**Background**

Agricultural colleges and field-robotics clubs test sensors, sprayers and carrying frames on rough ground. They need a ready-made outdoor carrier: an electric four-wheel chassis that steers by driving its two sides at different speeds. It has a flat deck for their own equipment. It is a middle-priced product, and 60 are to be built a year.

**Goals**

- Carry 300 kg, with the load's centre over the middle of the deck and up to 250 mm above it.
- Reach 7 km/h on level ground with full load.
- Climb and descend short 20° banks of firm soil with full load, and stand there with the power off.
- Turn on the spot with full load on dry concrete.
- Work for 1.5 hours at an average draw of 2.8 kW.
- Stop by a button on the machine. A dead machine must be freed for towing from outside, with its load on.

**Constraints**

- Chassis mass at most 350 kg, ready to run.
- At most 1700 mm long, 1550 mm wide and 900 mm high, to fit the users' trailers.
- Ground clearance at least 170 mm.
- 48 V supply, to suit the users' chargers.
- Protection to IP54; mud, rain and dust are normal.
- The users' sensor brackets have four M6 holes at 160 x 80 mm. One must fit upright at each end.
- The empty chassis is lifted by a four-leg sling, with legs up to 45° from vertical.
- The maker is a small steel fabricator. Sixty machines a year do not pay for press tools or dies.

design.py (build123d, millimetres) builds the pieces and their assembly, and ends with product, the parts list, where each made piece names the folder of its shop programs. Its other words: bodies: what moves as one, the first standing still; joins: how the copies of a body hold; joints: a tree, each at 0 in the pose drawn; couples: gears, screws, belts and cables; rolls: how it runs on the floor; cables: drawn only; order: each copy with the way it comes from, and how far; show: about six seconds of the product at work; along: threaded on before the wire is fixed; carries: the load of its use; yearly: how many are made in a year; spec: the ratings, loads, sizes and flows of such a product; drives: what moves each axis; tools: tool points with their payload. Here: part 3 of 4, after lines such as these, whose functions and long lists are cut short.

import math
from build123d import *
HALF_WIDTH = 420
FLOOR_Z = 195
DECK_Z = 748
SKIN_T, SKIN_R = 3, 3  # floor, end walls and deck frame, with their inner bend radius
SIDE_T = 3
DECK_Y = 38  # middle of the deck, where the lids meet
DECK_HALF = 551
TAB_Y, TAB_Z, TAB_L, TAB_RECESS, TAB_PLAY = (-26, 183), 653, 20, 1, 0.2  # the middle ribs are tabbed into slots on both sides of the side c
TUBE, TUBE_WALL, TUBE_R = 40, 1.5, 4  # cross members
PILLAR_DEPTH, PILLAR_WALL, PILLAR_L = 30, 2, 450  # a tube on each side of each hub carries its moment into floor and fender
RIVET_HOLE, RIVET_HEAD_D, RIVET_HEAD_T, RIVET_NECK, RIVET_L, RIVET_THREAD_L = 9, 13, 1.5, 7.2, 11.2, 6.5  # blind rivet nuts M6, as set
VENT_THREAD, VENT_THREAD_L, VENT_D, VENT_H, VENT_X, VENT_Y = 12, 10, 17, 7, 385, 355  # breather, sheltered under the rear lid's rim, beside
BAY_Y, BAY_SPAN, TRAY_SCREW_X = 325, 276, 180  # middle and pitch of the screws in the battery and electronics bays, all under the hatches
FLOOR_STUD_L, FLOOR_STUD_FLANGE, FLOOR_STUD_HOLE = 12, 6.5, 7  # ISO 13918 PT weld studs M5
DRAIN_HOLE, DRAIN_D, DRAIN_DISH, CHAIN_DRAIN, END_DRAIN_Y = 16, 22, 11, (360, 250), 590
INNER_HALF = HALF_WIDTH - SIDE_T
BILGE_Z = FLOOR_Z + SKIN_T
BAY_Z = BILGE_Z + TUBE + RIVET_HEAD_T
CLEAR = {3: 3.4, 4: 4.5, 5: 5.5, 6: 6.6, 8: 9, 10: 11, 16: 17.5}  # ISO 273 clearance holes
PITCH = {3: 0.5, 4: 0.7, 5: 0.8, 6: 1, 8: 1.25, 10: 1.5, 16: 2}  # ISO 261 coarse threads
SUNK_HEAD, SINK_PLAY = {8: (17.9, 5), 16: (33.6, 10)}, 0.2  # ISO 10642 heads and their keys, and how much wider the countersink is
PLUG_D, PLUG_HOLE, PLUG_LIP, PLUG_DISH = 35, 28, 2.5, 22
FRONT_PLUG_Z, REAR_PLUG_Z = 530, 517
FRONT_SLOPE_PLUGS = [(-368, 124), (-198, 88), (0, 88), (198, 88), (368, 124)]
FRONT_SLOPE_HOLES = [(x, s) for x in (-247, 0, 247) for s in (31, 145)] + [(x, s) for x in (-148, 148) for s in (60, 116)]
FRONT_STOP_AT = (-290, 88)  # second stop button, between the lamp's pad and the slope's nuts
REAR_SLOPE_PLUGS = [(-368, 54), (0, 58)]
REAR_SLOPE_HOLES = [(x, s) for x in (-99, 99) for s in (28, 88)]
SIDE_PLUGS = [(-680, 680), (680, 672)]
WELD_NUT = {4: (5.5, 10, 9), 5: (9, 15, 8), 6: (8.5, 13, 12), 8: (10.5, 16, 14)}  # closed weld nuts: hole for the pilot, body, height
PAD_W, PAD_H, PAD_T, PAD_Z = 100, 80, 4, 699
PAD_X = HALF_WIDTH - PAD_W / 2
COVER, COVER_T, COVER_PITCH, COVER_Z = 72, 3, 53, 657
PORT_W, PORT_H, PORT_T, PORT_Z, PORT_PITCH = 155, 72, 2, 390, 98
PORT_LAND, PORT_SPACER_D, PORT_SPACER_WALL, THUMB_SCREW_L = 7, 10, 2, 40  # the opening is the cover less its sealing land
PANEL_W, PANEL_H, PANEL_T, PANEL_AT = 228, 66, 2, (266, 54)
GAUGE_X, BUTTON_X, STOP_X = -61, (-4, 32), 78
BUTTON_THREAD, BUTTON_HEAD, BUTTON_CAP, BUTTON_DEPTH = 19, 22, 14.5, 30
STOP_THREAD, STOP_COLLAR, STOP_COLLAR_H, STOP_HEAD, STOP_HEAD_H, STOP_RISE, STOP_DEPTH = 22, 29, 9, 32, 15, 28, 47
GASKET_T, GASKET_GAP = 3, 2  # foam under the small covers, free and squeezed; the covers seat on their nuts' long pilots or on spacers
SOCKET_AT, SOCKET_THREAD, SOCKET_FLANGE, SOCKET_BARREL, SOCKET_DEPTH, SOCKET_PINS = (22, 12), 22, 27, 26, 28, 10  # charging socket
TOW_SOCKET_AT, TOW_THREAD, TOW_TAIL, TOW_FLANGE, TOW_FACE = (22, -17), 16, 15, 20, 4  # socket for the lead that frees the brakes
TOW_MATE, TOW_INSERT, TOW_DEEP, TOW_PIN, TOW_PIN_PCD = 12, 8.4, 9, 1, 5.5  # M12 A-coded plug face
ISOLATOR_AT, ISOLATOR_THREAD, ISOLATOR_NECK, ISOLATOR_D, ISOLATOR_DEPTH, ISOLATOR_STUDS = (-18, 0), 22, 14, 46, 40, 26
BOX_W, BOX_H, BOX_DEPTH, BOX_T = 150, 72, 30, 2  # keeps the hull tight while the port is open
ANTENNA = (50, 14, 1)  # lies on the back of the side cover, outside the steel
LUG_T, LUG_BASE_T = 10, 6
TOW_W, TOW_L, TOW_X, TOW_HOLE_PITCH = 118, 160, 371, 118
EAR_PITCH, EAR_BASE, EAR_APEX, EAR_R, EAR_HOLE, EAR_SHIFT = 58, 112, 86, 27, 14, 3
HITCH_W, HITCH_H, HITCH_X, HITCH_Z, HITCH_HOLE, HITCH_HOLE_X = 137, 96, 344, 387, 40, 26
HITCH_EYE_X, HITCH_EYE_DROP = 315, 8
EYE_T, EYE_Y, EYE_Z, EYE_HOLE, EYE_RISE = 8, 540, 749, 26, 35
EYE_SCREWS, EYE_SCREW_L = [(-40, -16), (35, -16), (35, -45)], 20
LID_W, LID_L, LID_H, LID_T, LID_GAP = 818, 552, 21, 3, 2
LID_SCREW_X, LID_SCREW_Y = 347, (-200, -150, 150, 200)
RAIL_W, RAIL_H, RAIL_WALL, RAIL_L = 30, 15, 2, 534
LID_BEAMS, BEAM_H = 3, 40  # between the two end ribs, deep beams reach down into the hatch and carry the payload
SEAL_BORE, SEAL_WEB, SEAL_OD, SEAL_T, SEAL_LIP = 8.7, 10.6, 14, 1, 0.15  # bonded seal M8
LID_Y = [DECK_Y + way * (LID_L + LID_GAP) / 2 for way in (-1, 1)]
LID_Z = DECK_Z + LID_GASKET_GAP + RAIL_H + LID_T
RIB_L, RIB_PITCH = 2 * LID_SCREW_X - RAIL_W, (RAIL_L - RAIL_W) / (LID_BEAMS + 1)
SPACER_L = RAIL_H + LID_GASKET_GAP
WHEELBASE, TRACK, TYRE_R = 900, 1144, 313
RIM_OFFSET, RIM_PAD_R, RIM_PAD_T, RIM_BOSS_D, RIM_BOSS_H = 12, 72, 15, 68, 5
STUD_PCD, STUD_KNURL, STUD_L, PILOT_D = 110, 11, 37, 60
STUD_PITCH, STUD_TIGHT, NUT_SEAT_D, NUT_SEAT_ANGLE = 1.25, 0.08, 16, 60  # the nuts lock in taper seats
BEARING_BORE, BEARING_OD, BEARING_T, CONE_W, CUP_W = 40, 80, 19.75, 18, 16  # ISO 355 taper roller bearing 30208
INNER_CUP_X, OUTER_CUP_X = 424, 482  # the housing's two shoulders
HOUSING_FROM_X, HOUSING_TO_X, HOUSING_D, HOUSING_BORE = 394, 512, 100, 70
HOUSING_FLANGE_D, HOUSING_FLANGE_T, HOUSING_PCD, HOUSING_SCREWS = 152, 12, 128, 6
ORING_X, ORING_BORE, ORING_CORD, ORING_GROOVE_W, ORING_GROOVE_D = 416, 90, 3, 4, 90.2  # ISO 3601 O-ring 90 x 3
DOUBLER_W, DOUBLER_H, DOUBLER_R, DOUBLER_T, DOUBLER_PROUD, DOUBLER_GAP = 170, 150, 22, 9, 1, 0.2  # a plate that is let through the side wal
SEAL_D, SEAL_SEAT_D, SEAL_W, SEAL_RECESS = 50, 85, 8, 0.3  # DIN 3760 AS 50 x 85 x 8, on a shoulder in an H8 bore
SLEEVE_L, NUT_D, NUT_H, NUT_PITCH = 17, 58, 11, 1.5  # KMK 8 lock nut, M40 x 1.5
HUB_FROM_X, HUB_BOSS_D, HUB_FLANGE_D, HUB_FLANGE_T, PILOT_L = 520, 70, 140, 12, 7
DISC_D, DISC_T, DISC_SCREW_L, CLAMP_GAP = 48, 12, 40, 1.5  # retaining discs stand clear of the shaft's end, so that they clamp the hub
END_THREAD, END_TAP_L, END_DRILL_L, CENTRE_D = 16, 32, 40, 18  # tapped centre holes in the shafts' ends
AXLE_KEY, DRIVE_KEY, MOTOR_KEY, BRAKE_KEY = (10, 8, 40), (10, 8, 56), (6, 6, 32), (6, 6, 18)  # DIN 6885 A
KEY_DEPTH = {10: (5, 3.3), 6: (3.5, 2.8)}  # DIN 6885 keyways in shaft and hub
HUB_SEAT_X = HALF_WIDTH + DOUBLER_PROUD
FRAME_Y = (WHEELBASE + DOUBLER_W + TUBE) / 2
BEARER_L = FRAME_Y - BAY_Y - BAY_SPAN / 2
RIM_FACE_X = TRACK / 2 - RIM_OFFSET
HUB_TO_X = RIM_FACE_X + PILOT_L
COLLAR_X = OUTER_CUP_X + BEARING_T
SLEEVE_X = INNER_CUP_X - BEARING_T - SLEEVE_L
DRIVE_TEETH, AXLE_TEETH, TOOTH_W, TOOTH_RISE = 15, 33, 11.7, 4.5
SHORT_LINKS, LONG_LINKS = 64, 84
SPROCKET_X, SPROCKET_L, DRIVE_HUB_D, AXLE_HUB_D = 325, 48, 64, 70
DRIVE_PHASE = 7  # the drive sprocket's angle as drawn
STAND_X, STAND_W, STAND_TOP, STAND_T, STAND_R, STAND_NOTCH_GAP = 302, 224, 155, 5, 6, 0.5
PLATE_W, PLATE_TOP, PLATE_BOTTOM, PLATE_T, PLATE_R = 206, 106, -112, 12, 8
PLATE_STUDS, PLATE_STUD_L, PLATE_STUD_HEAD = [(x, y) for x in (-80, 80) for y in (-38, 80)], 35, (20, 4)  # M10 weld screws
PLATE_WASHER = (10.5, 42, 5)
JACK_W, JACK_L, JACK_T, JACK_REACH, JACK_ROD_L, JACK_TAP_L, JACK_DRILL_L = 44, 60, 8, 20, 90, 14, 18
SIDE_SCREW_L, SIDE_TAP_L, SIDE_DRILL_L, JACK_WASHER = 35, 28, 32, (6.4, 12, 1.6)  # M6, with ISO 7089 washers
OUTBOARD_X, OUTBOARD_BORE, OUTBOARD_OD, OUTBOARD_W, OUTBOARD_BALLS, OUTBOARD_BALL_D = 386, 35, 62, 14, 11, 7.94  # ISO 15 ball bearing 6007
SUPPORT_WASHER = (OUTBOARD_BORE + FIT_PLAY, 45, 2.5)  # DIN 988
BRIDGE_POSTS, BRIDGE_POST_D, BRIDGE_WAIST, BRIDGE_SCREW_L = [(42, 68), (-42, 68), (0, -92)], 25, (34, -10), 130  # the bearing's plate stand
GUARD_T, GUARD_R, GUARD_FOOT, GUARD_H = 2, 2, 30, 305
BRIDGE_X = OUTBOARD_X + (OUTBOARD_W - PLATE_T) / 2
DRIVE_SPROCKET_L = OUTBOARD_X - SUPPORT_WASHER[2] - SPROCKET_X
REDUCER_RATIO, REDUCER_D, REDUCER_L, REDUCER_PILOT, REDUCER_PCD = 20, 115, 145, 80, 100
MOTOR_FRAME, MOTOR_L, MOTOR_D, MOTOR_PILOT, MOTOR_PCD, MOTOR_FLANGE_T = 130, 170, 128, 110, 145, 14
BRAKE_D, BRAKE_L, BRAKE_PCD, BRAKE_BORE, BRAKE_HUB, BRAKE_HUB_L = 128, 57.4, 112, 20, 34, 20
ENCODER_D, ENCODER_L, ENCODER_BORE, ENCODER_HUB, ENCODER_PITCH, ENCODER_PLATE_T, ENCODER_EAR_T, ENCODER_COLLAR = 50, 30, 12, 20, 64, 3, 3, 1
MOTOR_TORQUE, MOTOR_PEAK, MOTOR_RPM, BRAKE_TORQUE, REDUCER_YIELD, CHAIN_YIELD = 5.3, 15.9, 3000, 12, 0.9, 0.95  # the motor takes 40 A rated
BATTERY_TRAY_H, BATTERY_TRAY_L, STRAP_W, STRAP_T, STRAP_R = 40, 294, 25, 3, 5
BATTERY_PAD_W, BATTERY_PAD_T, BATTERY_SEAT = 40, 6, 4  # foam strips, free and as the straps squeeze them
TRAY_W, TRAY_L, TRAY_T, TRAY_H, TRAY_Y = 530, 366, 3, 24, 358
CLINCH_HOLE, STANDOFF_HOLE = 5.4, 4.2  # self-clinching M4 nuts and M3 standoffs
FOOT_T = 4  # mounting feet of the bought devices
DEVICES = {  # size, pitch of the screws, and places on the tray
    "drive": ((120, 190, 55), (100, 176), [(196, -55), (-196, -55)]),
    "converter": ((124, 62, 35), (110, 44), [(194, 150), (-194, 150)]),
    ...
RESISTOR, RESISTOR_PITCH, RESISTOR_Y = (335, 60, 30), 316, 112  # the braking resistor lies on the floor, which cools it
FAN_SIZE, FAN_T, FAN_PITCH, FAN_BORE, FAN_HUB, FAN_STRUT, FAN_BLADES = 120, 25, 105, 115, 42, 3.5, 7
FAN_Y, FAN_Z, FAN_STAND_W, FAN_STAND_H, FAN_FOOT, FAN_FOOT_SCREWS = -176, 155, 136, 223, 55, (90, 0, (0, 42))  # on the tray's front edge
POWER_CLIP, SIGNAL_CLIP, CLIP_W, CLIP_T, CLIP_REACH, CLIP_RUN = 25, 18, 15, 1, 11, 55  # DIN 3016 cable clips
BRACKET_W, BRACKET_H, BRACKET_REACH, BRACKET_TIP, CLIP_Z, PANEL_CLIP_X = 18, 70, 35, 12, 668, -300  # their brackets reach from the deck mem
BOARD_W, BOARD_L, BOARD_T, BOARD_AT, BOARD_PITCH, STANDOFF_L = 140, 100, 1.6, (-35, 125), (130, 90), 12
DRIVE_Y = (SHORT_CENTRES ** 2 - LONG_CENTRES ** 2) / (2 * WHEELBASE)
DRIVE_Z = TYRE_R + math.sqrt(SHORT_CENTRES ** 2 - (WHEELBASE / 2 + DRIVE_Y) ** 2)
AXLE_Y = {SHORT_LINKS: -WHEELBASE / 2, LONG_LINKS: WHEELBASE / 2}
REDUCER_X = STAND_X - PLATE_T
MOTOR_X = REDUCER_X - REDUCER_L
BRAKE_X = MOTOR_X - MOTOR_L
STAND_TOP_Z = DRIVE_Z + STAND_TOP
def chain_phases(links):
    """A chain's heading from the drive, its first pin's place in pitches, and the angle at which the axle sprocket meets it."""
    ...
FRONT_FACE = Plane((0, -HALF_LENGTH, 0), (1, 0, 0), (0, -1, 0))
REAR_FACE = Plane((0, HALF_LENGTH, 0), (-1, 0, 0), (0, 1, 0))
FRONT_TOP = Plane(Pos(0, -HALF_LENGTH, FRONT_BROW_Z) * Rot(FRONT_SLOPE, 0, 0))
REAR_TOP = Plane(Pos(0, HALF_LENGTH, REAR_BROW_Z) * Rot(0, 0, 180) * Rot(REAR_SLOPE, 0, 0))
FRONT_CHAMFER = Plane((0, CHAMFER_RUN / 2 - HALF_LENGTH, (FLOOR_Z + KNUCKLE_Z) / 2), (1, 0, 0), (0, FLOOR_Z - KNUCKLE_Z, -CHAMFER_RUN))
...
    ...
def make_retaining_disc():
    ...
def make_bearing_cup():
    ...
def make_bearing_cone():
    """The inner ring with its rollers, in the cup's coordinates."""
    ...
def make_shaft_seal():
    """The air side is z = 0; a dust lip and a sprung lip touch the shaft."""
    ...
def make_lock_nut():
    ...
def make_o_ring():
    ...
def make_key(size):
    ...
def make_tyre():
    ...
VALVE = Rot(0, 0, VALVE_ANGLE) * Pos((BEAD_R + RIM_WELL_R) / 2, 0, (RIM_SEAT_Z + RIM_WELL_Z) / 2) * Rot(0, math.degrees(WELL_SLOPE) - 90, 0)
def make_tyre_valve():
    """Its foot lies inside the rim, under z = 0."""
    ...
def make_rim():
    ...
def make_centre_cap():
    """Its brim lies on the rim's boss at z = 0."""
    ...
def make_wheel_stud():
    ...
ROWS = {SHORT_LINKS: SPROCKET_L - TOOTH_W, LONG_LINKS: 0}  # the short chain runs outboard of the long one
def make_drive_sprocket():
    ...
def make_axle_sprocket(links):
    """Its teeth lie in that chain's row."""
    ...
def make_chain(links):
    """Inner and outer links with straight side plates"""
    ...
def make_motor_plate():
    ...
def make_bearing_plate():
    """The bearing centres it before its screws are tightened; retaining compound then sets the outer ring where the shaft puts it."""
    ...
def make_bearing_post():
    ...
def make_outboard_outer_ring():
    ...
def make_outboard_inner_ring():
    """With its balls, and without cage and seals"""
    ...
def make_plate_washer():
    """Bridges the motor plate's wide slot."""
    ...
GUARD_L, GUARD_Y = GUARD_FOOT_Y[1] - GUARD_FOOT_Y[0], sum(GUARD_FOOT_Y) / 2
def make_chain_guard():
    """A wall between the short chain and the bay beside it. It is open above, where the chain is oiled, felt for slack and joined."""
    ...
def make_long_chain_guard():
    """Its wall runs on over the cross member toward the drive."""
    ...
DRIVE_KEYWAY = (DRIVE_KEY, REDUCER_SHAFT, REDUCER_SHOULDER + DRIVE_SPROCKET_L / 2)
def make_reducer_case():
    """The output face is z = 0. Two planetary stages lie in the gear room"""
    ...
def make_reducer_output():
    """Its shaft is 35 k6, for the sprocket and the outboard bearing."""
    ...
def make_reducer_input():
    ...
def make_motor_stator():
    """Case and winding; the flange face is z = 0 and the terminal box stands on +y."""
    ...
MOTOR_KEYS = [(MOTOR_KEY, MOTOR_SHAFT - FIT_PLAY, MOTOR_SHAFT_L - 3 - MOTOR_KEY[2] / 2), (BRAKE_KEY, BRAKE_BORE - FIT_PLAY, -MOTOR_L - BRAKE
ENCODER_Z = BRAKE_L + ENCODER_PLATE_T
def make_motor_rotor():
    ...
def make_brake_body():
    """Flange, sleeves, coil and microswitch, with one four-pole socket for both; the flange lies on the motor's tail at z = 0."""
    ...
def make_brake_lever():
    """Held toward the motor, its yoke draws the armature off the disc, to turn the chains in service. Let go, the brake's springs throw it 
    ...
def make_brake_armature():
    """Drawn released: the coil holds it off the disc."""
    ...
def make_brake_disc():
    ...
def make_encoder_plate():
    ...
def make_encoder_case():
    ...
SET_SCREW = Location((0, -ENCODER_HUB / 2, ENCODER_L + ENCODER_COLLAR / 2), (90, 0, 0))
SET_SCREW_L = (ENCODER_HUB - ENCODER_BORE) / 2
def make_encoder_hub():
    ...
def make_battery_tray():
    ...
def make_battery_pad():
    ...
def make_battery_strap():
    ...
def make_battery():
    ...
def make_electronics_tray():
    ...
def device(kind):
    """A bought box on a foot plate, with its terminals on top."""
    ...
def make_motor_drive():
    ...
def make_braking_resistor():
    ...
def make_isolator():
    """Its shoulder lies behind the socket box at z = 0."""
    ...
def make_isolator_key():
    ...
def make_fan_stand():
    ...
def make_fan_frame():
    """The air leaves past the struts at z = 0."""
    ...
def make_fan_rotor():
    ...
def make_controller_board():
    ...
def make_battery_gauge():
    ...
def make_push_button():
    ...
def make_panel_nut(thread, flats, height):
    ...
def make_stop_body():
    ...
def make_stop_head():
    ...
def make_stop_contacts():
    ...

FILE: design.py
def make_charging_socket():
    with BuildPart() as socket:
        Cylinder(SOCKET_FLANGE / 2, 4, align=BASE)
        Cylinder(SOCKET_THREAD / 2, SOCKET_BARREL, align=BASE)
        Cylinder(SOCKET_THREAD / 2, SOCKET_DEPTH / 2, align=HANG)
        Cylinder(SOCKET_THREAD / 2 - 2, SOCKET_DEPTH, align=HANG)
        with BuildSketch(Plane.XY.offset(SOCKET_BARREL)):  # two power contacts, two pilot contacts and a key
            add(circles(grid(SOCKET_PINS, 0), 4))
            add(circles(grid(0, SOCKET_PINS), 2))
            with Locations((0, SOCKET_THREAD / 2)):
                Rectangle(3, 4)
        extrude(amount=-13, mode=Mode.SUBTRACT)
    return socket.part


def make_tow_socket():
    """Its flange lies on the socket box's floor at z = 0."""
    face = Plane.XY.offset(TOW_FACE)
    with BuildPart() as socket:
        Cylinder(TOW_FLANGE / 2, TOW_FACE, align=BASE)
        chamfer(socket.edges().sort_by(Axis.Z)[-1], 0.4)
        Cylinder(TOW_THREAD / 2, TOW_TAIL, align=HANG)
        with BuildSketch(face):
            Circle(TOW_MATE / 2)
            Circle(TOW_INSERT / 2, mode=Mode.SUBTRACT)
            add(circles(ring(TOW_PIN_PCD, 4, 45), TOW_PIN))
            with Locations((0, TOW_INSERT / 2)):  # key
                Rectangle(TOW_PIN, TOW_PIN)
        extrude(amount=-TOW_DEEP, mode=Mode.SUBTRACT)
    return socket.part


def make_breather():
    """A membrane under its cap passes air and keeps water out"""
    with BuildPart() as breather:
        Cylinder(VENT_D / 2, VENT_H, align=BASE)
        fillet(breather.edges().sort_by(Axis.Z)[-1], 1.5)
        Cylinder(VENT_THREAD / 2, VENT_THREAD_L, align=HANG)
        Cylinder(VENT_THREAD / 4, VENT_THREAD_L, align=HANG, mode=Mode.SUBTRACT)
    return breather.part


def make_antenna():
    with BuildPart() as antenna:
        with BuildSketch():
            RectangleRounded(*ANTENNA[:2], ANTENNA[2])
        extrude(amount=-ANTENNA[2])
    return antenna.part


def clip_centre(diameter):
    return -CLIP_REACH - diameter / 2, CLIP_T + diameter / 2


def make_cable_clip(diameter):
    """Its tab lies on its bracket at z = 0, with the screw at the origin."""
    centre = clip_centre(diameter)
    with BuildPart() as clip:
        with BuildSketch(Plane.XZ):
            with Locations(centre):
                Circle(diameter / 2 + CLIP_T)
            with Locations((CLIP_W / 2, 0)):
                Rectangle(CLIP_W / 2 - centre[0], 2 * CLIP_T, align=(Align.MAX, Align.MIN))
            with Locations(centre):
                Circle(diameter / 2, mode=Mode.SUBTRACT)
        extrude(amount=CLIP_W / 2, both=True)
        Hole(CLEAR[6] / 2)
    return clip.part


# ---------------------------------------------------------------- fasteners

def blind_grommet(hole, head, dish):
    """The wall's outer face is z = 0."""
    wall = SKIN_T
    section = [(0, 0.5), (dish / 2 - 1, 0.5), (dish / 2, PLUG_LIP), (head / 2, PLUG_LIP, 1.5), (head / 2, 0), (hole / 2, 0), (hole / 2, -wall),
               (hole / 2 + 0.8, -wall), (hole / 2 - 1, -wall - 4), (dish / 2, -wall - 4), (dish / 2, -1), (0, -1)]
    with BuildPart() as plug:
        revolve(rounded(section, Plane.XZ), Axis.Z)
    return plug.part


def make_blanking_plug():
    return blind_grommet(PLUG_HOLE, PLUG_D, PLUG_DISH)


def make_drain_plug():
    return blind_grommet(DRAIN_HOLE, DRAIN_D, DRAIN_DISH)


def make_closed_nut(d):
    """Its body stands on the sheet's inner face at z = 0; the closed end keeps water out."""
    hole, body, height = WELD_NUT[d]
    with BuildPart() as nut:
        Cylinder(body / 2, height, align=BASE)
        chamfer(nut.edges().sort_by(Axis.Z)[-1], 0.8)
        Cylinder(hole / 2 - 0.1, NUT_PILOT[d], align=HANG)
        with Locations((0, 0, height - 1)):
            Cylinder(d / 2, height + NUT_PILOT[d], align=HANG, mode=Mode.SUBTRACT)
    return nut.part


def make_rivet_nut():
    """Without the collar that folds out behind the wall"""
    with BuildPart() as nut:
        Cylinder(RIVET_HEAD_D / 2, RIVET_HEAD_T, align=BASE)
        Cylinder(RIVET_HOLE / 2, RIVET_L, align=HANG)
        Hole(3)
        with Locations((0, 0, RIVET_HEAD_T)):
            Hole(RIVET_NECK / 2, RIVET_HEAD_T + RIVET_L - RIVET_THREAD_L)
    return nut.part


def make_tension_rod():
    with BuildPart() as rod:
        Cylinder(3, JACK_ROD_L, align=HANG)
        chamfer(rod.edges().sort_by(Axis.Z)[0], 0.6)
    return rod.part


def make_nylon_nut(d):
    flats, height, cap = {6: (10, 5.2, 1.8), 10: (16, 8.4, 3)}[d]  # ISO 7040
    with BuildPart() as nut:
        extrude(hex_socket(flats, 0), amount=height)
        with Locations((0, 0, height)):
            Cone(0.47 * flats, 0.4 * flats, cap, align=BASE)
        Hole(d / 2)
    return nut.part


def make_flange_nut():
    with BuildPart() as nut:  # DIN 6923 M5, without its teeth
        revolve(rounded([(0, 0), (5.9, 0), (5.9, 1), (3.9, 1.8), (0, 1.8)], Plane.XZ), Axis.Z)
        extrude(hex_socket(8, 0), amount=5)
        Hole(2.5)
    return nut.part


def make_floor_stud():
    with BuildPart() as stud:
        Cylinder(FLOOR_STUD_FLANGE / 2, 1, align=BASE)
        Cylinder(2.5, FLOOR_STUD_L, align=BASE)
        chamfer(stud.edges().sort_by(Axis.Z)[-1], 0.5)
    return stud.part


def make_plate_stud():
    """Its head is projection welded to the back of the stand at z = 0."""
    with BuildPart() as stud:
        Cylinder(PLATE_STUD_HEAD[0] / 2, PLATE_STUD_HEAD[1], align=BASE)
        Cylinder(5, PLATE_STUD_L, align=HANG)
        chamfer(stud.edges().sort_by(Axis.Z)[0], 0.6)
    return stud.part


def make_clinch_nut():
    with BuildPart() as nut:
        Cylinder(3.95, 2, align=BASE)
        Cylinder(CLINCH_HOLE / 2, 0.9, align=HANG)
        Hole(2)
    return nut.part


def make_standoff():
    with BuildPart() as standoff:
        Cylinder(STANDOFF_HOLE / 2, STANDOFF_L, align=BASE)
        Hole(1.5)
    return standoff.part


def hex_socket(flats, z):
    with BuildSketch(Plane.XY.offset(z)) as socket:
        RegularPolygon(flats / 2, 6, major_radius=False)
    return socket.sketch


def make_cap_screw(d, length):
    head, flats = {3: (5.5, 2.5), 4: (7, 3), 5: (8.5, 4), 6: (10, 5), 8: (13, 6), 10: (16, 8)}[d]  # ISO 4762
    with BuildPart() as screw:
        Cylinder(head / 2, d, align=BASE)
        Cylinder(d / 2, length, align=HANG)
        chamfer(screw.edges().sort_by(Axis.Z)[-1], 0.09 * d)
        chamfer(screw.edges().sort_by(Axis.Z)[0], min(0.12 * d, 0.6))
        extrude(hex_socket(flats, d), amount=-0.55 * d, mode=Mode.SUBTRACT)
    return screw.part


def make_button_screw(length):
    with BuildPart() as screw:  # ISO 7380 M5
        with BuildSketch(Plane.XZ):
            with BuildLine():
                Polyline((1.9, 2.75), (0, 2.75), (0, -length), (1.9, -length), (2.5, 0.6 - length), (2.5, 0), (4.75, 0), (4.75, 0.4))
                RadiusArc((4.75, 0.4), (1.9, 2.75), -5)
            make_face()
        revolve(axis=Axis.Z)
        extrude(hex_socket(3, 2.75), amount=-1.6, mode=Mode.SUBTRACT)
    return screw.part


def make_sunk_screw(d, length):
    head, flats = SUNK_HEAD[d]
    with BuildPart() as screw:
        revolve(rounded([(0, 0), (head / 2, 0), (d / 2, (d - head) / 2), (d / 2, 0.1 * d - length), (0.4 * d, -length), (0, -length)], Plane.XZ), Axis.Z)
        extrude(hex_socket(flats, 0), amount=-0.35 * d, mode=Mode.SUBTRACT)
    return screw.part


def make_set_screw():
    with BuildPart() as screw:  # ISO 4026 M3
        Cylinder(1.5, SET_SCREW_L, align=HANG)
        chamfer(screw.edges().sort_by(Axis.Z)[0], 0.5)
        extrude(hex_socket(1.5, 0), amount=-2, mode=Mode.SUBTRACT)
    return screw.part


def make_thumb_screw():
    with BuildPart() as screw:
        revolve(rounded([(0, -THUMB_SCREW_L), (2, -THUMB_SCREW_L), (2.5, 0.5 - THUMB_SCREW_L), (2.5, 0), (4.5, 0), (4.5, 8), (6, 8), (6, 15, 1), (0, 15)], Plane.XZ), Axis.Z)
        with Locations((0, 0, 15)):
            Box(7, 1.2, 3, mode=Mode.SUBTRACT)
    return screw.part


NUT_NOSE = drill_point(NUT_SEAT_D - CLEAR[10], NUT_SEAT_ANGLE)


def make_wheel_nut():
    """Its taper lies under z = 0."""
    with BuildPart() as nut:
        extrude(hex_socket(17, 0), amount=8)
        Cone(CLEAR[10] / 2, NUT_SEAT_D / 2, NUT_NOSE, align=HANG)
        revolve(rounded([(0, 8), (7.6, 8), (7.6, 20, 7.5), (0, 20)], Plane.XZ), Axis.Z)
        with Locations((0, 0, 12)):
            Cylinder(5, 12 + NUT_NOSE, align=HANG, mode=Mode.SUBTRACT)
    return nut.part


def make_sealing_lip():
    """The rubber inside a bonded seal's ring, drawn free."""
    r, web = SEAL_BORE / 2, SEAL_WEB / 2
    half = [(r, 0.3 * SEAL_T), (r + (web - r) / 4, -SEAL_LIP), ((r + web) / 2, -SEAL_LIP), (web, 0)]
    with BuildPart() as lip:
        revolve(rounded(half + [(x, SEAL_T - z) for x, z in half[::-1]], Plane.XZ), Axis.Z)
    return lip.part


def make_washer(bore, outside, thickness):
    with BuildPart() as washer:
        Cylinder(outside / 2, thickness, align=BASE)
        Hole(bore / 2)
    return washer.part


# ---------------------------------------------------------------- places

FLIP = Rot(180, 0, 0)
SIDES = [Location(), Rot(0, 0, 180)]  # the right side's drive train is the left one turned half round
OUTWARD = Plane.YZ.location  # z out of the left side, y up
HOUSINGS = [side * Pos(0, AXLE_Y[links], TYRE_R) * OUTWARD for side in SIDES for links in AXLE_Y]
AXLES = [place * Rot(0, 0, chain_phases(links)[2]) for place, links in zip(HOUSINGS, 2 * list(AXLE_Y))]
DRIVES = [side * Pos(0, DRIVE_Y, DRIVE_Z) * OUTWARD for side in SIDES]
SHAFTS = [place * Rot(0, 0, DRIVE_PHASE) for place in DRIVES]
BRAKES = [place * Pos(0, 0, BRAKE_X) * FLIP for place in DRIVES]
WALL_FACES = [Pos(HALF_WIDTH, 0, 0) * OUTWARD, Pos(-HALF_WIDTH, 0, 0) * Rot(0, 0, 180) * OUTWARD]

COVERS = [face * Pos(way * DECK_Y, COVER_Z) for face, way in zip(WALL_FACES, (1, -1))]
LIDS = [Pos(0, y, LID_Z) for y in LID_Y]
PANEL = REAR_TOP.location * Pos(*PANEL_AT, GASKET_GAP + PANEL_T)
STOPS = [PANEL * Pos(STOP_X, 0), FRONT_TOP.location * Pos(*FRONT_STOP_AT)]
PORT = REAR_FACE.location * Pos(0, PORT_Z)
SOCKET = PORT * Pos(*SOCKET_AT, BOX_T - SKIN_T - BOX_DEPTH)
TOW_SOCKET = PORT * Pos(*TOW_SOCKET_AT, BOX_T - SKIN_T - BOX_DEPTH)
ISOLATOR = PORT * Pos(*ISOLATOR_AT, -SKIN_T - BOX_DEPTH)
VENT = Pos(VENT_X, VENT_Y, DECK_Z)
BATTERY_BAY = Pos(0, -BAY_Y, BAY_Z + TRAY_T)
TRAY = Pos(0, TRAY_Y, BAY_Z + TRAY_T)
BOARD = TRAY * Pos(*BOARD_AT, STANDOFF_L - TRAY_T)
FAN = TRAY * Pos(0, FAN_Y + TRAY_T, FAN_Z) * Rot(-90, 0, 0)
RESISTOR_BED = Pos(0, RESISTOR_Y, BILGE_Z)
GUARDS, LONG_GUARDS = ([side * Pos(STAND_X, way * GUARD_Y, BILGE_Z) for side in SIDES] for way in (-1, 1))
FLOOR_MEMBERS = [Pos(0, y, BILGE_Z + TUBE / 2) for y in (-FRAME_Y, BAY_SPAN / 2 - BAY_Y, BAY_Y - BAY_SPAN / 2, FRAME_Y)]
BEARERS = [Pos(x, way * (FRAME_Y - (TUBE + BEARER_L) / 2), BILGE_Z + TUBE / 2) * Rot(0, 0, 90 * way) for way in (-1, 1) for x, _ in MEMBER_HOLES]
DECK_MEMBERS = [Pos(0, DECK_Y + k * (DECK_HALF - TUBE / 2), DECK_Z - SKIN_T - TUBE / 2) for k in (0, -1, 1)]
PILLARS = [side * Pos(INNER_HALF - PILLAR_DEPTH / 2, math.copysign(reach, y), BILGE_Z + lift + PILLAR_L / 2) * Rot(0, 90, 0)
           for side in SIDES for y in AXLE_Y.values() for reach, lift in ((WHEELBASE - FRAME_Y, 0), (FRAME_Y, TUBE))]  # the outer one of each pair stands on a cross member
BRACKETS = [Pos(x, DECK_MEMBERS[member].position.Y, CLIP_Z) * SIDES[k] * Pos(0, TUBE / 2 + BRACKET_REACH)
            for x, member, k in ((TRAY_SCREW_X, 0, 0), (-TRAY_SCREW_X, 0, 0), (PANEL_CLIP_X, 2, 1))]  # power, signals, panel
CLIPS = [Pos(bracket.position) * Pos(0, 0, RIVET_HEAD_T) * SIDES[k] for bracket, k in zip(BRACKETS, (0, 1, 1))]
JACKS = [side * Pos(STAND_X - PLATE_T / 2, DRIVE_Y) for side in SIDES]
STAND_RIBS = [side * Pos(STAND_X, DRIVE_Y + way * (STAND_W + STAND_T) / 2, DRIVE_Z) * Rot(90, 0, 0) for side in SIDES for way in (-1, 1)]
SIDE_JACKS = [jack * Pos(0, way * (STAND_W / 2 + STAND_T), DRIVE_Z) * Rot(-90 * way, 0, 0) for jack in JACKS for way in (-1, 1)]
EYES = [Pos(side * (HALF_WIDTH + EYE_T / 2), DECK_Y + way * EYE_Y, EYE_Z) * Rot(0, 0, 90 - 90 * way) * OUTWARD for side, way in ((1, 1), (-1, -1), (1, -1), (-1, 1))]
GUSSET_Y = [LID_Y[0] + sum(LID_SCREW_Y[:2]) / 2, *LID_Y, LID_Y[1] + sum(LID_SCREW_Y[2:]) / 2]
GUSSETS, TABBED_GUSSETS = ([Pos(0, y, DECK_Z - SKIN_T) * side * Pos(INNER_HALF, 0) * Rot(90, 0, 180) for side in SIDES for y in row] for row in (GUSSET_Y, TAB_Y))
EYE_SCREW_PLACES = [face * Pos(way * y, z) for face, way in zip(WALL_FACES, (1, -1)) for y, z in EYE_HOLES]
EDGEWISE = Rot(0, 0, 90) * Rot(90, 0, 0)  # stands a flat lug on its base, along y


def on(place, points, z=0, turn=Location()):
    return [place * Pos(x, y, z) * turn for x, y in points]


def along(places, x, turn=Location()):
    return [place * Pos(0, 0, x) * turn for place in places]


def keyed(place, key, diameter, z):
    return place * Pos(diameter / 2 - KEY_DEPTH[key[0]][0], 0, z) * Rot(0, 90, 0)


def copies(piece, places):
    return [place * piece for place in places]


DISCS = along(AXLES, HUB_TO_X) + along(AXLES, SPROCKET_X, FLIP) + along(SHAFTS, OUTBOARD_X + OUTBOARD_W)
PLUGS = (on(FRONT_FACE.location, [(0, FRONT_PLUG_Z)]) + on(FRONT_TOP.location, FRONT_SLOPE_PLUGS) + on(REAR_FACE.location, [(0, REAR_PLUG_Z)])
         + on(REAR_TOP.location, REAR_SLOPE_PLUGS))
PLUGS += [face * Pos(way * y, z) for face, way in zip(WALL_FACES, (1, -1)) for y, z in SIDE_PLUGS]
COVER_NUTS = ([p for cover in COVERS for p in on(cover, COVER_SCREWS, -SIDE_T, FLIP)] + on(PORT, PORT_SCREWS, -SKIN_T - BOX_DEPTH, FLIP)
              + on(REAR_TOP.location * Pos(*PANEL_AT), PANEL_SCREWS, -SKIN_T, FLIP))
RIVET_NUTS = ([p for member in FLOOR_MEMBERS[1:3] for p in on(member, MEMBER_HOLES, TUBE / 2)] + [bearer * Pos(*BEARER_HOLE, TUBE / 2) for bearer in BEARERS] + BRACKETS)
GUARD_STUD_PLACES = [p for guard in GUARDS + LONG_GUARDS for p in on(guard, GUARD_SCREWS)]
RESISTOR_STUDS = on(RESISTOR_BED, grid(RESISTOR_PITCH, 0))
STUD_PLACES, POST_PLACES = ([p for place in DRIVES for p in on(place, points)] for points in (PLATE_STUDS, BRIDGE_POSTS))
BONDED_SEALS = [p for lid in LIDS for p in on(lid, LID_SCREWS)]


if __name__ == "__main__":
    assembly = Compound(children=[
        Pos(0, 0, FLOOR_Z) * make_floor(),  # Floor-1
        *copies(make_side_wall(), [Pos(x, 0, 0) * OUTWARD for x in (INNER_HALF, -HALF_WIDTH)]),  # Side wall
        Location() * make_front_wall(),  # Front wall-1
        Location() * make_rear_wall(),  # Rear wall-1
        Pos(0, DECK_Y, DECK_Z - SKIN_T) * make_deck_frame(),  # Deck frame-1
        *copies(make_deck_gusset(), GUSSETS),  # Deck gusset
        *copies(make_tabbed_gusset(), TABBED_GUSSETS),  # Tabbed gusset
        *copies(make_cross_member(), FLOOR_MEMBERS + along(DECK_MEMBERS, 0, FLIP)),  # Cross member
        *copies(make_tray_bearer(), BEARERS),  # Tray bearer
        *copies(make_clip_bracket(), BRACKETS),  # Clip bracket
        *copies(make_hub_pillar(), PILLARS),  # Hub pillar
        *copies(make_axle_doubler(), along(HOUSINGS, HUB_SEAT_X - DOUBLER_T)),  # Axle doubler
        *copies(make_drive_stand(), along(DRIVES, STAND_X)),  # Drive stand
        *copies(make_stand_rib(), STAND_RIBS),  # Stand rib
        *copies(make_plate_stud(), along(STUD_PLACES, STAND_X + STAND_T)),  # Plate stud
        *copies(make_tension_lug(), [side * Pos(STAND_X, DRIVE_Y, STAND_TOP_Z) for side in SIDES]),  # Tension lug
        PORT * Pos(0, 0, -SKIN_T - BOX_DEPTH) * FLIP * make_socket_box(),  # Socket box-1
        Pos(HALF_WIDTH, 0, 0) * make_front_left_fender(),  # Front left fender-1
        Pos(HALF_WIDTH, 0, 0) * make_rear_left_fender(),  # Rear left fender-1
        Pos(-HALF_WIDTH, 0, 0) * make_front_right_fender(),  # Front right fender-1
        Pos(-HALF_WIDTH, 0, 0) * make_rear_right_fender(),  # Rear right fender-1
        *copies(make_lamp_pad(), on(FRONT_FACE.location, grid(2 * PAD_X, 0, (0, PAD_Z)))),  # Lamp pad
        *copies(make_tow_base(), [FRONT_CHAMFER.location * Rot(0, 0, turn) * Pos(HALF_WIDTH - TOW_W / 2, 0) for turn in (180, 0)]),  # Tow base
        *copies(make_tow_ear(), on(FRONT_CHAMFER.location, [p for way in (-1, 1) for p in grid(EAR_PITCH, 0, (way * TOW_X, EAR_SHIFT))], LUG_BASE_T, EDGEWISE)),  # Tow ear
        *copies(make_hitch_pad(), [REAR_FACE.location * Pos(0, HITCH_Z) * Rot(0, 0, turn) * Pos(HITCH_X, 0) for turn in (180, 0)]),  # Hitch pad
        *copies(make_hitch_eye(), on(REAR_FACE.location, grid(2 * HITCH_EYE_X, 0, (0, HITCH_Z - HITCH_EYE_DROP)), LUG_BASE_T, EDGEWISE)),  # Hitch eye
        *copies(make_closed_nut(6), on(FRONT_FACE.location, FRONT_FACE_HOLES, -SKIN_T, FLIP) + on(REAR_FACE.location, REAR_FACE_HOLES, -SKIN_T, FLIP)),  # Face nut
        *copies(make_closed_nut(4), on(FRONT_TOP.location, FRONT_SLOPE_HOLES, -SKIN_T, FLIP) + on(REAR_TOP.location, REAR_SLOPE_HOLES, -SKIN_T, FLIP)),  # Slope nut
        *copies(make_closed_nut(8), [p for y in LID_Y for p in on(Pos(0, y, DECK_Z), LID_SCREWS, -SKIN_T, FLIP)]),  # Deck nut
        *copies(make_closed_nut(5), COVER_NUTS),  # Cover nut
        *copies(make_closed_nut(8), along(EYE_SCREW_PLACES, -SIDE_T, FLIP)),  # Eye nut
        *copies(make_floor_stud(), GUARD_STUD_PLACES + RESISTOR_STUDS),  # Floor stud
        *copies(make_rivet_nut(), RIVET_NUTS),  # Rivet nut
        VENT * make_breather(),  # Breather-1
        VENT * Pos(0, 0, -SKIN_T) * make_panel_nut(VENT_THREAD, 17, 5),  # Breather nut-1
        *copies(make_lifting_eye(), EYES[:2]),  # Lifting eye
        *copies(make_mirrored_lifting_eye(), EYES[2:]),  # Mirrored lifting eye
        *copies(make_sunk_screw(8, EYE_SCREW_L), along(EYE_SCREW_PLACES, EYE_T - SINK_PLAY / 2)),  # Eye screw
        *copies(make_blanking_plug(), PLUGS),  # Blanking plug
        *copies(make_drain_plug(), on(UNDERSIDE.location, FLOOR_DRAINS + END_DRAINS, 0, FLIP)),  # Drain plug
        *copies(make_side_gasket(), COVERS),  # Side gasket
        *copies(make_side_cover(), along(COVERS, GASKET_GAP)),  # Side cover
        *copies(make_antenna(), along(COVERS, GASKET_GAP)),  # Antenna
        *copies(make_cap_screw(5, 10), [p for cover in COVERS for p in on(cover, COVER_SCREWS, GASKET_GAP + COVER_T)]),  # Cover screw
        SOCKET * make_charging_socket(),  # Charging socket-1
        SOCKET * Pos(0, 0, -BOX_T) * make_panel_nut(SOCKET_THREAD, 26, 5),  # Socket nut-1
        TOW_SOCKET * make_tow_socket(),  # Tow socket-1
        TOW_SOCKET * Pos(0, 0, -BOX_T) * make_panel_nut(TOW_THREAD, 19, 3),  # Tow socket nut-1
        ISOLATOR * make_isolator(),  # Isolator-1
        ISOLATOR * Pos(0, 0, BOX_T) * FLIP * make_panel_nut(ISOLATOR_THREAD, 27, 5),  # Isolator nut-1
        ISOLATOR * Pos(0, 0, ISOLATOR_NECK) * make_isolator_key(),  # Isolator key-1
        PORT * Pos(0, 0, GASKET_GAP - GASKET_T) * make_port_gasket(),  # Port gasket-1
        PORT * Pos(0, 0, GASKET_GAP) * make_port_cover(),  # Port cover-1
        *copies(make_port_spacer(), on(PORT, PORT_SCREWS, GASKET_GAP - PORT_SPACER_L / 2, Rot(0, 90, 0))),  # Port spacer
        *copies(make_thumb_screw(), on(PORT, PORT_SCREWS, GASKET_GAP + PORT_T)),  # Thumb screw
        PANEL * Pos(0, 0, -PANEL_T - GASKET_GAP) * make_panel_gasket(),  # Panel gasket-1
        PANEL * Pos(0, 0, -PANEL_T) * make_control_panel(),  # Control panel-1
        *copies(make_button_screw(8), on(PANEL, PANEL_SCREWS)),  # Panel screw
        PANEL * Pos(GAUGE_X, 0) * make_battery_gauge(),  # Battery gauge-1
        PANEL * Pos(BUTTON_X[0], 0) * make_push_button(),  # Power button-1
        PANEL * Pos(BUTTON_X[1], 0) * make_push_button(),  # Push button-1
        *copies(make_panel_nut(BUTTON_THREAD, 22, 3), on(PANEL, [(x, 0) for x in BUTTON_X], -PANEL_T)),  # Button nut
        *copies(make_stop_body(), STOPS),  # Stop body
        *copies(make_stop_head(), STOPS),  # Stop head
        *copies(make_panel_nut(STOP_THREAD, 27, 6), [STOPS[0] * Pos(0, 0, -PANEL_T), STOPS[1] * Pos(0, 0, -SKIN_T)]),  # Stop nut
        *copies(make_stop_contacts(), STOPS),  # Stop contacts
        *copies(make_lid_gasket(), [Pos(0, y, DECK_Z) for y in LID_Y]),  # Lid gasket
        *copies(make_lid(), LIDS),  # Lid
        *copies(make_lid_rail(), [p for lid in LIDS for p in on(lid, grid(2 * LID_SCREW_X, 0), -LID_T - RAIL_H / 2, Rot(0, 0, 90))]),  # Lid rail
        *copies(make_lid_rib(), [p for lid in LIDS for p in on(lid, grid(0, RAIL_L - RAIL_W), -LID_T - RAIL_H / 2)]),  # Lid rib
        *copies(make_lid_beam(), [p for lid in LIDS for p in on(lid, [(0, (k - LID_BEAMS // 2) * RIB_PITCH) for k in range(LID_BEAMS)], -LID_T - BEAM_H / 2)]),  # Lid beam
        *copies(make_lid_spacer(), [p for lid in LIDS for p in on(lid, LID_SPACERS, -LID_T - SPACER_L / 2, Rot(0, 90, 0))]),  # Lid spacer
        *copies(make_washer(SEAL_WEB, SEAL_OD, SEAL_T), BONDED_SEALS),  # Sealing washer
        *copies(make_sealing_lip(), BONDED_SEALS),  # Sealing lip
        *copies(make_cap_screw(8, 35), [p for lid in LIDS for p in on(lid, LID_SCREWS, SEAL_T)]),  # Lid screw
        *copies(make_bearing_housing(), along(HOUSINGS, HUB_SEAT_X)),  # Bearing housing
        *copies(make_o_ring(), along(HOUSINGS, ORING_X)),  # O-ring
        *copies(make_cap_screw(10, 25), [p for place in HOUSINGS for p in on(place, HUB_SCREWS, HUB_SEAT_X + HOUSING_FLANGE_T)]),  # Housing screw
        *copies(make_bearing_cup(), along(HOUSINGS, OUTER_CUP_X) + along(HOUSINGS, INNER_CUP_X, FLIP)),  # Bearing cup
        *copies(make_bearing_cone(), along(AXLES, OUTER_CUP_X) + along(AXLES, INNER_CUP_X, FLIP)),  # Bearing cone
        *copies(make_shaft_seal(), along(HOUSINGS, HOUSING_TO_X - SEAL_RECESS, FLIP) + along(HOUSINGS, HOUSING_FROM_X + SEAL_RECESS)),  # Shaft seal
        *copies(make_axle(), along(AXLES, COLLAR_X)),  # Axle
        *copies(make_seal_sleeve(), along(AXLES, SLEEVE_X)),  # Seal sleeve
        *copies(make_lock_nut(), along(AXLES, SLEEVE_X - NUT_H)),  # Lock nut
        *copies(make_key(AXLE_KEY), [keyed(place, *AXLE_KEYS[1]) for place in along(AXLES, COLLAR_X)]),  # Wheel key
        *copies(make_key(AXLE_KEY), [keyed(place, *AXLE_KEYS[0]) for place in along(AXLES, COLLAR_X)]),  # Sprocket key
        *copies(make_key(DRIVE_KEY), [keyed(place, *DRIVE_KEYWAY) for place in along(SHAFTS, REDUCER_X)]),  # Drive key
        *copies(make_wheel_hub(), along(AXLES, RIM_FACE_X)),  # Wheel hub
        *copies(make_wheel_stud(), [p for place in AXLES for p in on(place, ring(STUD_PCD, 4), RIM_FACE_X - HUB_FLANGE_T)]),  # Wheel stud
        *copies(make_retaining_disc(), DISCS),  # Retaining disc
        *copies(make_sunk_screw(END_THREAD, DISC_SCREW_L), along(DISCS, DISC_T - SINK_PLAY / 2)),  # Disc screw
        *copies(make_rim(), along(AXLES, TRACK / 2)),  # Rim
        *copies(make_tyre(), along(AXLES, TRACK / 2)),  # Tyre
        *copies(make_tyre_valve(), along(AXLES, TRACK / 2, VALVE)),  # Tyre valve
        *copies(make_wheel_nut(), [p for place in AXLES for p in on(place, ring(STUD_PCD, 4), RIM_FACE_X + RIM_PAD_T)]),  # Wheel nut
        *copies(make_centre_cap(), along(AXLES, RIM_FACE_X + RIM_PAD_T + RIM_BOSS_H)),  # Centre cap
        *copies(make_axle_sprocket(SHORT_LINKS), along(AXLES[::2], SPROCKET_X)),  # Axle sprocket
        *copies(make_axle_sprocket(LONG_LINKS), along(AXLES[1::2], SPROCKET_X)),  # Far axle sprocket
        *copies(make_drive_sprocket(), along(SHAFTS, SPROCKET_X)),  # Drive sprocket
        *copies(make_chain(SHORT_LINKS), along(DRIVES, SPROCKET_X + ROWS[SHORT_LINKS] + TOOTH_W / 2, Rot(0, 0, chain_phases(SHORT_LINKS)[0]))),  # Short chain
        *copies(make_chain(LONG_LINKS), along(DRIVES, SPROCKET_X + ROWS[LONG_LINKS] + TOOTH_W / 2, Rot(0, 0, chain_phases(LONG_LINKS)[0]))),  # Long chain
        *copies(make_motor_plate(), along(DRIVES, REDUCER_X)),  # Motor plate
        *copies(make_plate_washer(), along(STUD_PLACES, REDUCER_X, FLIP)),  # Plate washer
        *copies(make_nylon_nut(10), along(STUD_PLACES, REDUCER_X - PLATE_WASHER[2], FLIP)),  # Plate nut
        *copies(make_tension_rod(), along(JACKS, DRIVE_Z + PLATE_TOP - JACK_TAP_L + 2 * PITCH[6] + JACK_ROD_L)),  # Tension rod
        *copies(make_nylon_nut(6), along(JACKS, STAND_TOP_Z + JACK_T + JACK_WASHER[2])),  # Tension nut
        *copies(make_washer(*JACK_WASHER), along(JACKS, STAND_TOP_Z + JACK_T) + SIDE_JACKS),  # Tension washer
        *copies(make_cap_screw(6, SIDE_SCREW_L), along(SIDE_JACKS, JACK_WASHER[2])),  # Side screw
        *copies(make_washer(*SUPPORT_WASHER), along(SHAFTS, SPROCKET_X + DRIVE_SPROCKET_L)),  # Support washer
        *copies(make_outboard_inner_ring(), along(SHAFTS, OUTBOARD_X)),  # Outboard inner ring
        *copies(make_outboard_outer_ring(), along(DRIVES, OUTBOARD_X)),  # Outboard outer ring
        *copies(make_bearing_post(), along(POST_PLACES, STAND_X)),  # Bearing post
        *copies(make_bearing_plate(), along(DRIVES, BRIDGE_X)),  # Bearing plate
        *copies(make_cap_screw(10, BRIDGE_SCREW_L), along(POST_PLACES, BRIDGE_X + PLATE_T)),  # Post screw
        *copies(make_nylon_nut(10), along(POST_PLACES, REDUCER_X, FLIP)),  # Post nut
        *copies(make_reducer_case(), along(DRIVES, REDUCER_X)),  # Reducer case
        *copies(make_reducer_output(), along(SHAFTS, REDUCER_X)),  # Reducer output
        *copies(make_reducer_input(), along(DRIVES, REDUCER_X)),  # Reducer input
        *copies(make_cap_screw(10, 25), [p for place in DRIVES for p in on(place, ring(REDUCER_PCD, 4, 45), STAND_X)]),  # Reducer screw
        *copies(make_motor_stator(), along(DRIVES, MOTOR_X)),  # Motor stator
        *copies(make_motor_rotor(), along(DRIVES, MOTOR_X)),  # Motor rotor
        *copies(make_key(MOTOR_KEY), [keyed(place, *MOTOR_KEYS[0]) for place in along(DRIVES, MOTOR_X)]),  # Motor key
        *copies(make_key(BRAKE_KEY), [keyed(place, *MOTOR_KEYS[1]) for place in along(DRIVES, MOTOR_X)]),  # Brake key
        *copies(make_cap_screw(8, 30), [p for place in DRIVES for p in on(place, ring(MOTOR_PCD, 4, 45), MOTOR_X - MOTOR_FLANGE_T, FLIP)]),  # Motor screw
        *copies(make_brake_body(), BRAKES),  # Brake body
        *copies(make_brake_armature(), BRAKES),  # Brake armature
        *copies(make_brake_disc(), BRAKES),  # Brake disc
        *copies(make_brake_lever(), BRAKES),  # Brake lever
        *copies(make_encoder_plate(), along(BRAKES, BRAKE_L)),  # Encoder plate
        *copies(make_cap_screw(6, 70), [p for place in BRAKES for p in on(place, BRAKE_SCREWS, ENCODER_Z)]),  # Brake screw
        *copies(make_encoder_case(), along(BRAKES, ENCODER_Z)),  # Encoder case
        *copies(make_encoder_hub(), along(BRAKES, ENCODER_Z)),  # Encoder hub
        *copies(make_set_screw(), along(BRAKES, ENCODER_Z, SET_SCREW)),  # Set screw
        *copies(make_cap_screw(3, 6), [p for place in BRAKES for p in on(place, grid(ENCODER_PITCH, 0), ENCODER_Z + ENCODER_EAR_T)]),  # Encoder screw
        *copies(make_chain_guard(), GUARDS),  # Chain guard
        *copies(make_long_chain_guard(), LONG_GUARDS),  # Long chain guard
        RESISTOR_BED * make_braking_resistor(),  # Braking resistor-1
        *copies(make_flange_nut(), along(GUARD_STUD_PLACES, GUARD_T) + along(RESISTOR_STUDS, FOOT_T)),  # Floor nut
        CLIPS[0] * make_cable_clip(POWER_CLIP),  # Power clip-1
        *copies(make_cable_clip(SIGNAL_CLIP), CLIPS[1:]),  # Signal clip
        *copies(make_cap_screw(6, 16), along(CLIPS, 2 * CLIP_T)),  # Clip screw
        BATTERY_BAY * Pos(0, 0, -TRAY_T) * make_battery_tray(),  # Battery tray-1
        *copies(make_battery_pad(), on(BATTERY_BAY, grid(2 * TRAY_SCREW_X, 0))),  # Battery pad

        BATTERY_BAY * Pos(0, 0, BATTERY_SEAT) * make_battery(),  # Battery-1
        *copies(make_battery_strap(), on(BATTERY_BAY, grid(2 * TRAY_SCREW_X, 0))),  # Battery strap
        *copies(make_cap_screw(6, 20), on(BATTERY_BAY, BAY_SCREWS, STRAP_T)),  # Strap screw
        *copies(make_cap_screw(6, 16), on(TRAY, TRAY_SCREWS)),  # Tray screw
        TRAY * Pos(0, 0, -TRAY_T) * make_electronics_tray(),  # Electronics tray-1
        *copies(make_clinch_nut(), on(TRAY, DEVICE_SCREWS + FAN_STAND_SCREWS, -TRAY_T, FLIP) + on(FAN, grid(FAN_PITCH, FAN_PITCH), -TRAY_T, FLIP)),  # Tray nut
        *copies(make_standoff(), on(TRAY, grid(*BOARD_PITCH, BOARD_AT), -TRAY_T)),  # Standoff
        *copies(make_motor_drive(), on(TRAY, DEVICES["drive"][2])),  # Motor drive
        TRAY * Pos(*DEVICES["converter"][2][0]) * device("converter"),  # Payload converter-1
        TRAY * Pos(*DEVICES["converter"][2][1]) * device("converter"),  # Control converter-1
        TRAY * Pos(*DEVICES["fuse"][2][0]) * device("fuse"),  # Main fuse-1
        TRAY * Pos(*DEVICES["contactor"][2][0]) * device("contactor"),  # Contactor-1
        TRAY * Pos(*DEVICES["busbar"][2][0]) * device("busbar"),  # Minus busbar-1
        TRAY * Pos(*DEVICES["fusebox"][2][0]) * device("fusebox"),  # Fuse box-1
        TRAY * Pos(*DEVICES["receiver"][2][0]) * device("receiver"),  # Radio receiver-1
        TRAY * Pos(*DEVICES["relay"][2][0]) * device("relay"),  # Safety relay-1
        TRAY * Pos(*DEVICES["chopper"][2][0]) * device("chopper"),  # Brake chopper-1
        TRAY * Pos(*DEVICES["chopper fuse"][2][0]) * device("chopper fuse"),  # Chopper fuse-1
        TRAY * Pos(*DEVICES["diode"][2][0]) * device("diode"),  # Charge diode-1
        *copies(make_cap_screw(4, 10), on(TRAY, DEVICE_SCREWS, FOOT_T) + on(TRAY, FAN_STAND_SCREWS, TRAY_T)),  # Device screw
        TRAY * Pos(0, FAN_Y) * make_fan_stand(),  # Fan stand-1
        FAN * make_fan_frame(),  # Fan frame-1
        FAN * make_fan_rotor(),  # Fan rotor-1
        *copies(make_cap_screw(4, 30), on(FAN, grid(FAN_PITCH, FAN_PITCH), FAN_T)),  # Fan screw
        BOARD * make_controller_board(),  # Controller board-1
        *copies(make_cap_screw(3, 6), on(BOARD, grid(*BOARD_PITCH), BOARD_T)),  # Board screw
    ])


# ---------------------------------------------------------------- product

GREEN, DARK_GREEN, BLACK = "#76bc34 paint", "#23852b paint", "black paint"
STEEL, STRONG_STEEL, SHEET_ALUMINIUM = "mild steel S235", "structural steel S355", "aluminium 5052-H32"
WHEEL_NAMES = ["front left wheel", "rear left wheel", "rear right wheel", "front right wheel"]
SIDE_NAMES = ["left", "right"]
FENDERS = {k: [f"{end} {side} fender" for end in ("Front", "Rear")] for k, side in enumerate(SIDE_NAMES, 1)}


def made(material, finish, *names):
    return {name: {"folder": name.lower().replace(" ", "_"), "material": material, "finish": finish} for name in names}


def bought(name, material, finish, grams, threads=()):
    return {"bought": name, "material": material, "finish": finish, "grams": grams, **({"threads": list(threads)} if threads else {})}


def thread(d, z0, z1, at=(0, 0), male=False, pitch=None):
    return {"male": male, "d": d, "pitch": pitch or PITCH[d], "from": [*at, z0], "to": [*at, z1]}


def key_name(size):
    return "parallel key DIN6885 A {} x {} x {}, steel C45".format(*size)


def some(name, first, last=None):
    """Copies 1 to first, or first to last."""
    return [f"{name}-{k}" for k in (range(first, last + 1) if last else range(1, first + 1))]


def share(name, each, k):
    """The copies that belong to the k-th of several like units, counted from 1."""
    return some(name, each * (k - 1) + 1, each * k)


def way_of(place, local=(0, 0, 1)):
    return [round(v, 6) for v in (place * Pos(*local)).position - place.position]


def put(names, way, travel):
    return {"put": [names] if isinstance(names, str) else list(names), "from": list(way), "travel": travel}


BEARING = "taper roller bearing 30208, 40 x 80 x 19.75"
WHEEL = "all-terrain wheel: tubeless tyre 25 x 10-12 on a cast rim 12 x 7.5, 4/110, with valve and centre cap"
REDUCER = "planetary reducer, frame 120, two stages, 20:1, extended output shaft 35, 260 N m rated, 416 N m peak, 520 N m in an emergency stop"
OUTBOARD = "ball bearing 6007-2RS, 35 x 62 x 14"
MOTOR = f"brushless DC motor 48 V 1650 W, {MOTOR_RPM} rpm, {MOTOR_TORQUE} N m rated, {MOTOR_PEAK} N m peak at 120 A, frame 130, Hall sensors and winding thermistor"
BRAKE = f"spring-applied brake {BRAKE_TORQUE} N m with torque ring, spring-return hand release and air gap microswitch, 24 V 30 W, bore 20, 128 x 57.4, flange"
ENCODER = "hollow-shaft incremental encoder, 2500 lines, 5 V, bore 12"
STOP = "emergency stop button 22 mm, 32 mm head, twist release, 3 NC, 10 A"
CHARGE = "charging socket, 2 poles of 60 V 30 A and 2 pilot contacts, M22 panel thread with its seal, IP67"
TOW_INLET = "panel inlet M12, A-coded, 4 pins of 4 A, M16 panel thread with its seal and nut, IP67"
SWITCH = "battery isolator switch 60 V 200 A with a captive key, M22 panel thread with its seal, IP67"
COOLER = "cooling fan 24 V 4 W, 135 m3/h, 120 x 120 x 25, closed corners"
BREATHER = "membrane breather vent M12 x 1.5 with its seal and nut, IP68"
BONDED_SEAL = "bonded seal M8, 8.7 x 14 x 1, nitrile, 400 bar"

PIECES = {
    **made(STEEL, GREEN, "Floor", "Front wall", "Rear wall", "Deck gusset", "Tabbed gusset", "Cross member", "Tray bearer", "Clip bracket", "Drive stand", "Stand rib", "Tension lug",
           "Socket box", "Lamp pad", "Tow base", "Tow ear", "Hitch pad", "Hitch eye"),
    **made(STRONG_STEEL, GREEN, "Side wall", "Deck frame", "Hub pillar", "Axle doubler", *FENDERS[1], *FENDERS[2]),
    **made(STRONG_STEEL, BLACK, "Lifting eye", "Mirrored lifting eye"),
    **made(STEEL, BLACK, "Port cover", "Port spacer", "Battery strap"),
    **made(STEEL, "zinc steel", "Encoder plate"),
    **made(STRONG_STEEL, "zinc steel", "Plate washer"),
    **made(SHEET_ALUMINIUM, DARK_GREEN, "Lid"),
    **made("aluminium 6063-T6", DARK_GREEN, "Lid rail", "Lid rib", "Lid beam", "Lid spacer"),
    **made(SHEET_ALUMINIUM, "dark grey paint", "Control panel"),
    **made(SHEET_ALUMINIUM, "aluminium", "Chain guard", "Long chain guard", "Battery tray", "Electronics tray", "Fan stand", "Motor plate", "Bearing plate"),
    **made("aluminium 6061-T6", "aluminium", "Bearing post"),
    **made("ABS", "black plastic", "Side cover"),
    **made("foam", "black foam", "Lid gasket", "Side gasket", "Port gasket", "Panel gasket", "Battery pad"),  # soft closed-cell EPDM
    **made("ductile iron", BLACK, "Bearing housing", "Wheel hub"),
    **made("alloy steel 42CrMo4", "zinc steel", "Retaining disc"),
    **made("alloy steel 42CrMo4", "ground steel", "Axle", "Seal sleeve"),
    **made("FR4", "green", "Controller board"),
    **{name: bought(f"closed projection weld nut M{d}, pilot {NUT_PILOT[d]:g} long", STEEL, finish, grams, [thread(d, -NUT_PILOT[d], WELD_NUT[d][2] - 1)]) for name, d, finish, grams in [
        ("Slope nut", 4, GREEN, 5), ("Cover nut", 5, GREEN, 11), ("Face nut", 6, "blackened steel", 10), ("Deck nut", 8, GREEN, 17), ("Eye nut", 8, GREEN, 17)]},
    "Plate stud": bought(f"projection weld screw DIN34817 M10 x {PLATE_STUD_L}, class 8.8", "bolt steel 23MnB4", "steel", 28, [thread(10, -STAND_T, -PLATE_STUD_L, male=True)]),
    "Floor stud": bought(f"weld stud M5 x {FLOOR_STUD_L}, ISO 13918 PT, steel 4.8, copper plated", STEEL, "copper plated steel", 1.6, [thread(5, 2, FLOOR_STUD_L, male=True)]),
    "Floor nut": bought("serrated flange nut M5, class 8, zinc plated, DIN 6923", "steel, class 8", "zinc steel", 2.1, [thread(5, 0, 5)]),
    "Rivet nut": bought("steel rivet nut M6 with a flat head, for walls to 3 mm, as set", "zinc steel", "zinc steel", 4.5, [thread(6, RIVET_THREAD_L - RIVET_L, -RIVET_L)]),
    "Blanking plug": bought("rubber grommet, blind, for a 28 mm hole, 3 mm panel", "rubber EPDM", "black rubber", 5),
    "Drain plug": bought(f"rubber grommet, blind, oil-proof, for a {DRAIN_HOLE} mm hole, 3 mm panel", "rubber NBR", "black rubber", 2),
    "Breather": bought(BREATHER, "PA6", "black plastic", 3, [thread(VENT_THREAD, 0, -VENT_THREAD_L, male=True, pitch=1.5)]),
    "Breather nut": bought(BREATHER, "PA6", "black plastic", 1, [thread(VENT_THREAD, 0, -5, pitch=1.5)]),
    "Antenna": bought("self-adhesive flat dipole antenna 2.4 GHz, 50 x 14", "FR4", "black plastic", 2),
    "Charging socket": bought(CHARGE, "PA6-GF30", "black plastic", 30, [thread(SOCKET_THREAD, 0, -SOCKET_DEPTH / 2, male=True, pitch=1.5)]),
    "Socket nut": bought(CHARGE, "brass C360", "nickel", 8, [thread(SOCKET_THREAD, 0, -5, pitch=1.5)]),
    "Tow socket": bought(TOW_INLET, "brass C360", "nickel", 21, [thread(TOW_THREAD, 0, -TOW_TAIL, male=True, pitch=1.5), thread(TOW_MATE, TOW_FACE, TOW_FACE - TOW_DEEP, pitch=1)]),
    "Tow socket nut": bought(TOW_INLET, "brass C360", "nickel", 3, [thread(TOW_THREAD, 0, -3, pitch=1.5)]),
    "Thumb screw": bought(f"slotted thumb screw M5 x {THUMB_SCREW_L}, head 12 x 15", "stainless steel 304", "stainless steel", 15, [thread(5, 0, -THUMB_SCREW_L, male=True)]),
    "Battery gauge": bought("battery gauge with LCD, 12 V, serial input, snap-in 54 x 30, IP65", "PC", "grey plastic", 35),
    **{name: bought(f"panel push button 19 mm, {action}, raised, 5 A, IP65", "stainless steel 304", "stainless steel", 25, [thread(BUTTON_THREAD, 0, -BUTTON_DEPTH / 2, male=True, pitch=1)])
       for name, action in (("Power button", "latching"), ("Push button", "momentary"))},
    "Button nut": bought("panel nut M19 x 1", "brass C360", "nickel", 4, [thread(BUTTON_THREAD, 0, -3, pitch=1)]),
    "Stop body": bought(STOP, "PA6", "dark grey plastic", 14, [thread(STOP_THREAD, -0.5, -13, male=True, pitch=1.5)]),
    "Stop head": bought(STOP, "PA6", "red plastic", 10),
    "Stop nut": bought(STOP, "PA6", "grey plastic", 4, [thread(STOP_THREAD, 0, -6, pitch=1.5)]),
    "Stop contacts": bought(STOP, "PA6", "grey plastic", 28),
    "Sealing washer": bought(BONDED_SEAL, "stainless steel 304", "stainless steel", 0.5),
    "Sealing lip": bought(BONDED_SEAL, "rubber NBR", "black rubber", 0.04),
    "O-ring": {"bought": "ORING 90x3", "material": "rubber NBR"},
    "Bearing cup": bought(BEARING, "bearing steel 100Cr6", "ground steel", 139),
    "Bearing cone": bought(BEARING, "bearing steel 100Cr6", "ground steel", 281),
    "Shaft seal": bought("rotary shaft seal 50 x 85 x 8, type AS, nbr", "rubber NBR", "black rubber", 55),
    "Lock nut": bought("self-locking bearing lock nut KMK 8, M40 x 1.5", "steel C45", "steel", 100, [thread(BEARING_BORE, 0, NUT_H, pitch=NUT_PITCH)]),
    **{name: bought(key_name(AXLE_KEY), "steel C45", "bright steel", 24) for name in ("Wheel key", "Sprocket key")},
    "Drive key": bought(key_name(DRIVE_KEY), "steel C45", "bright steel", 34),
    "Motor key": bought(key_name(MOTOR_KEY), "steel C45", "bright steel", 9),
    "Brake key": bought(key_name(BRAKE_KEY), "steel C45", "bright steel", 5),
    "Wheel stud": bought("knurled wheel stud M10 x 1.25 x 37, class 10.9", "bolt steel 23MnB4", "zinc steel", 30, [thread(10, STUD_L, HUB_FLANGE_T + 2, male=True, pitch=STUD_PITCH)]),
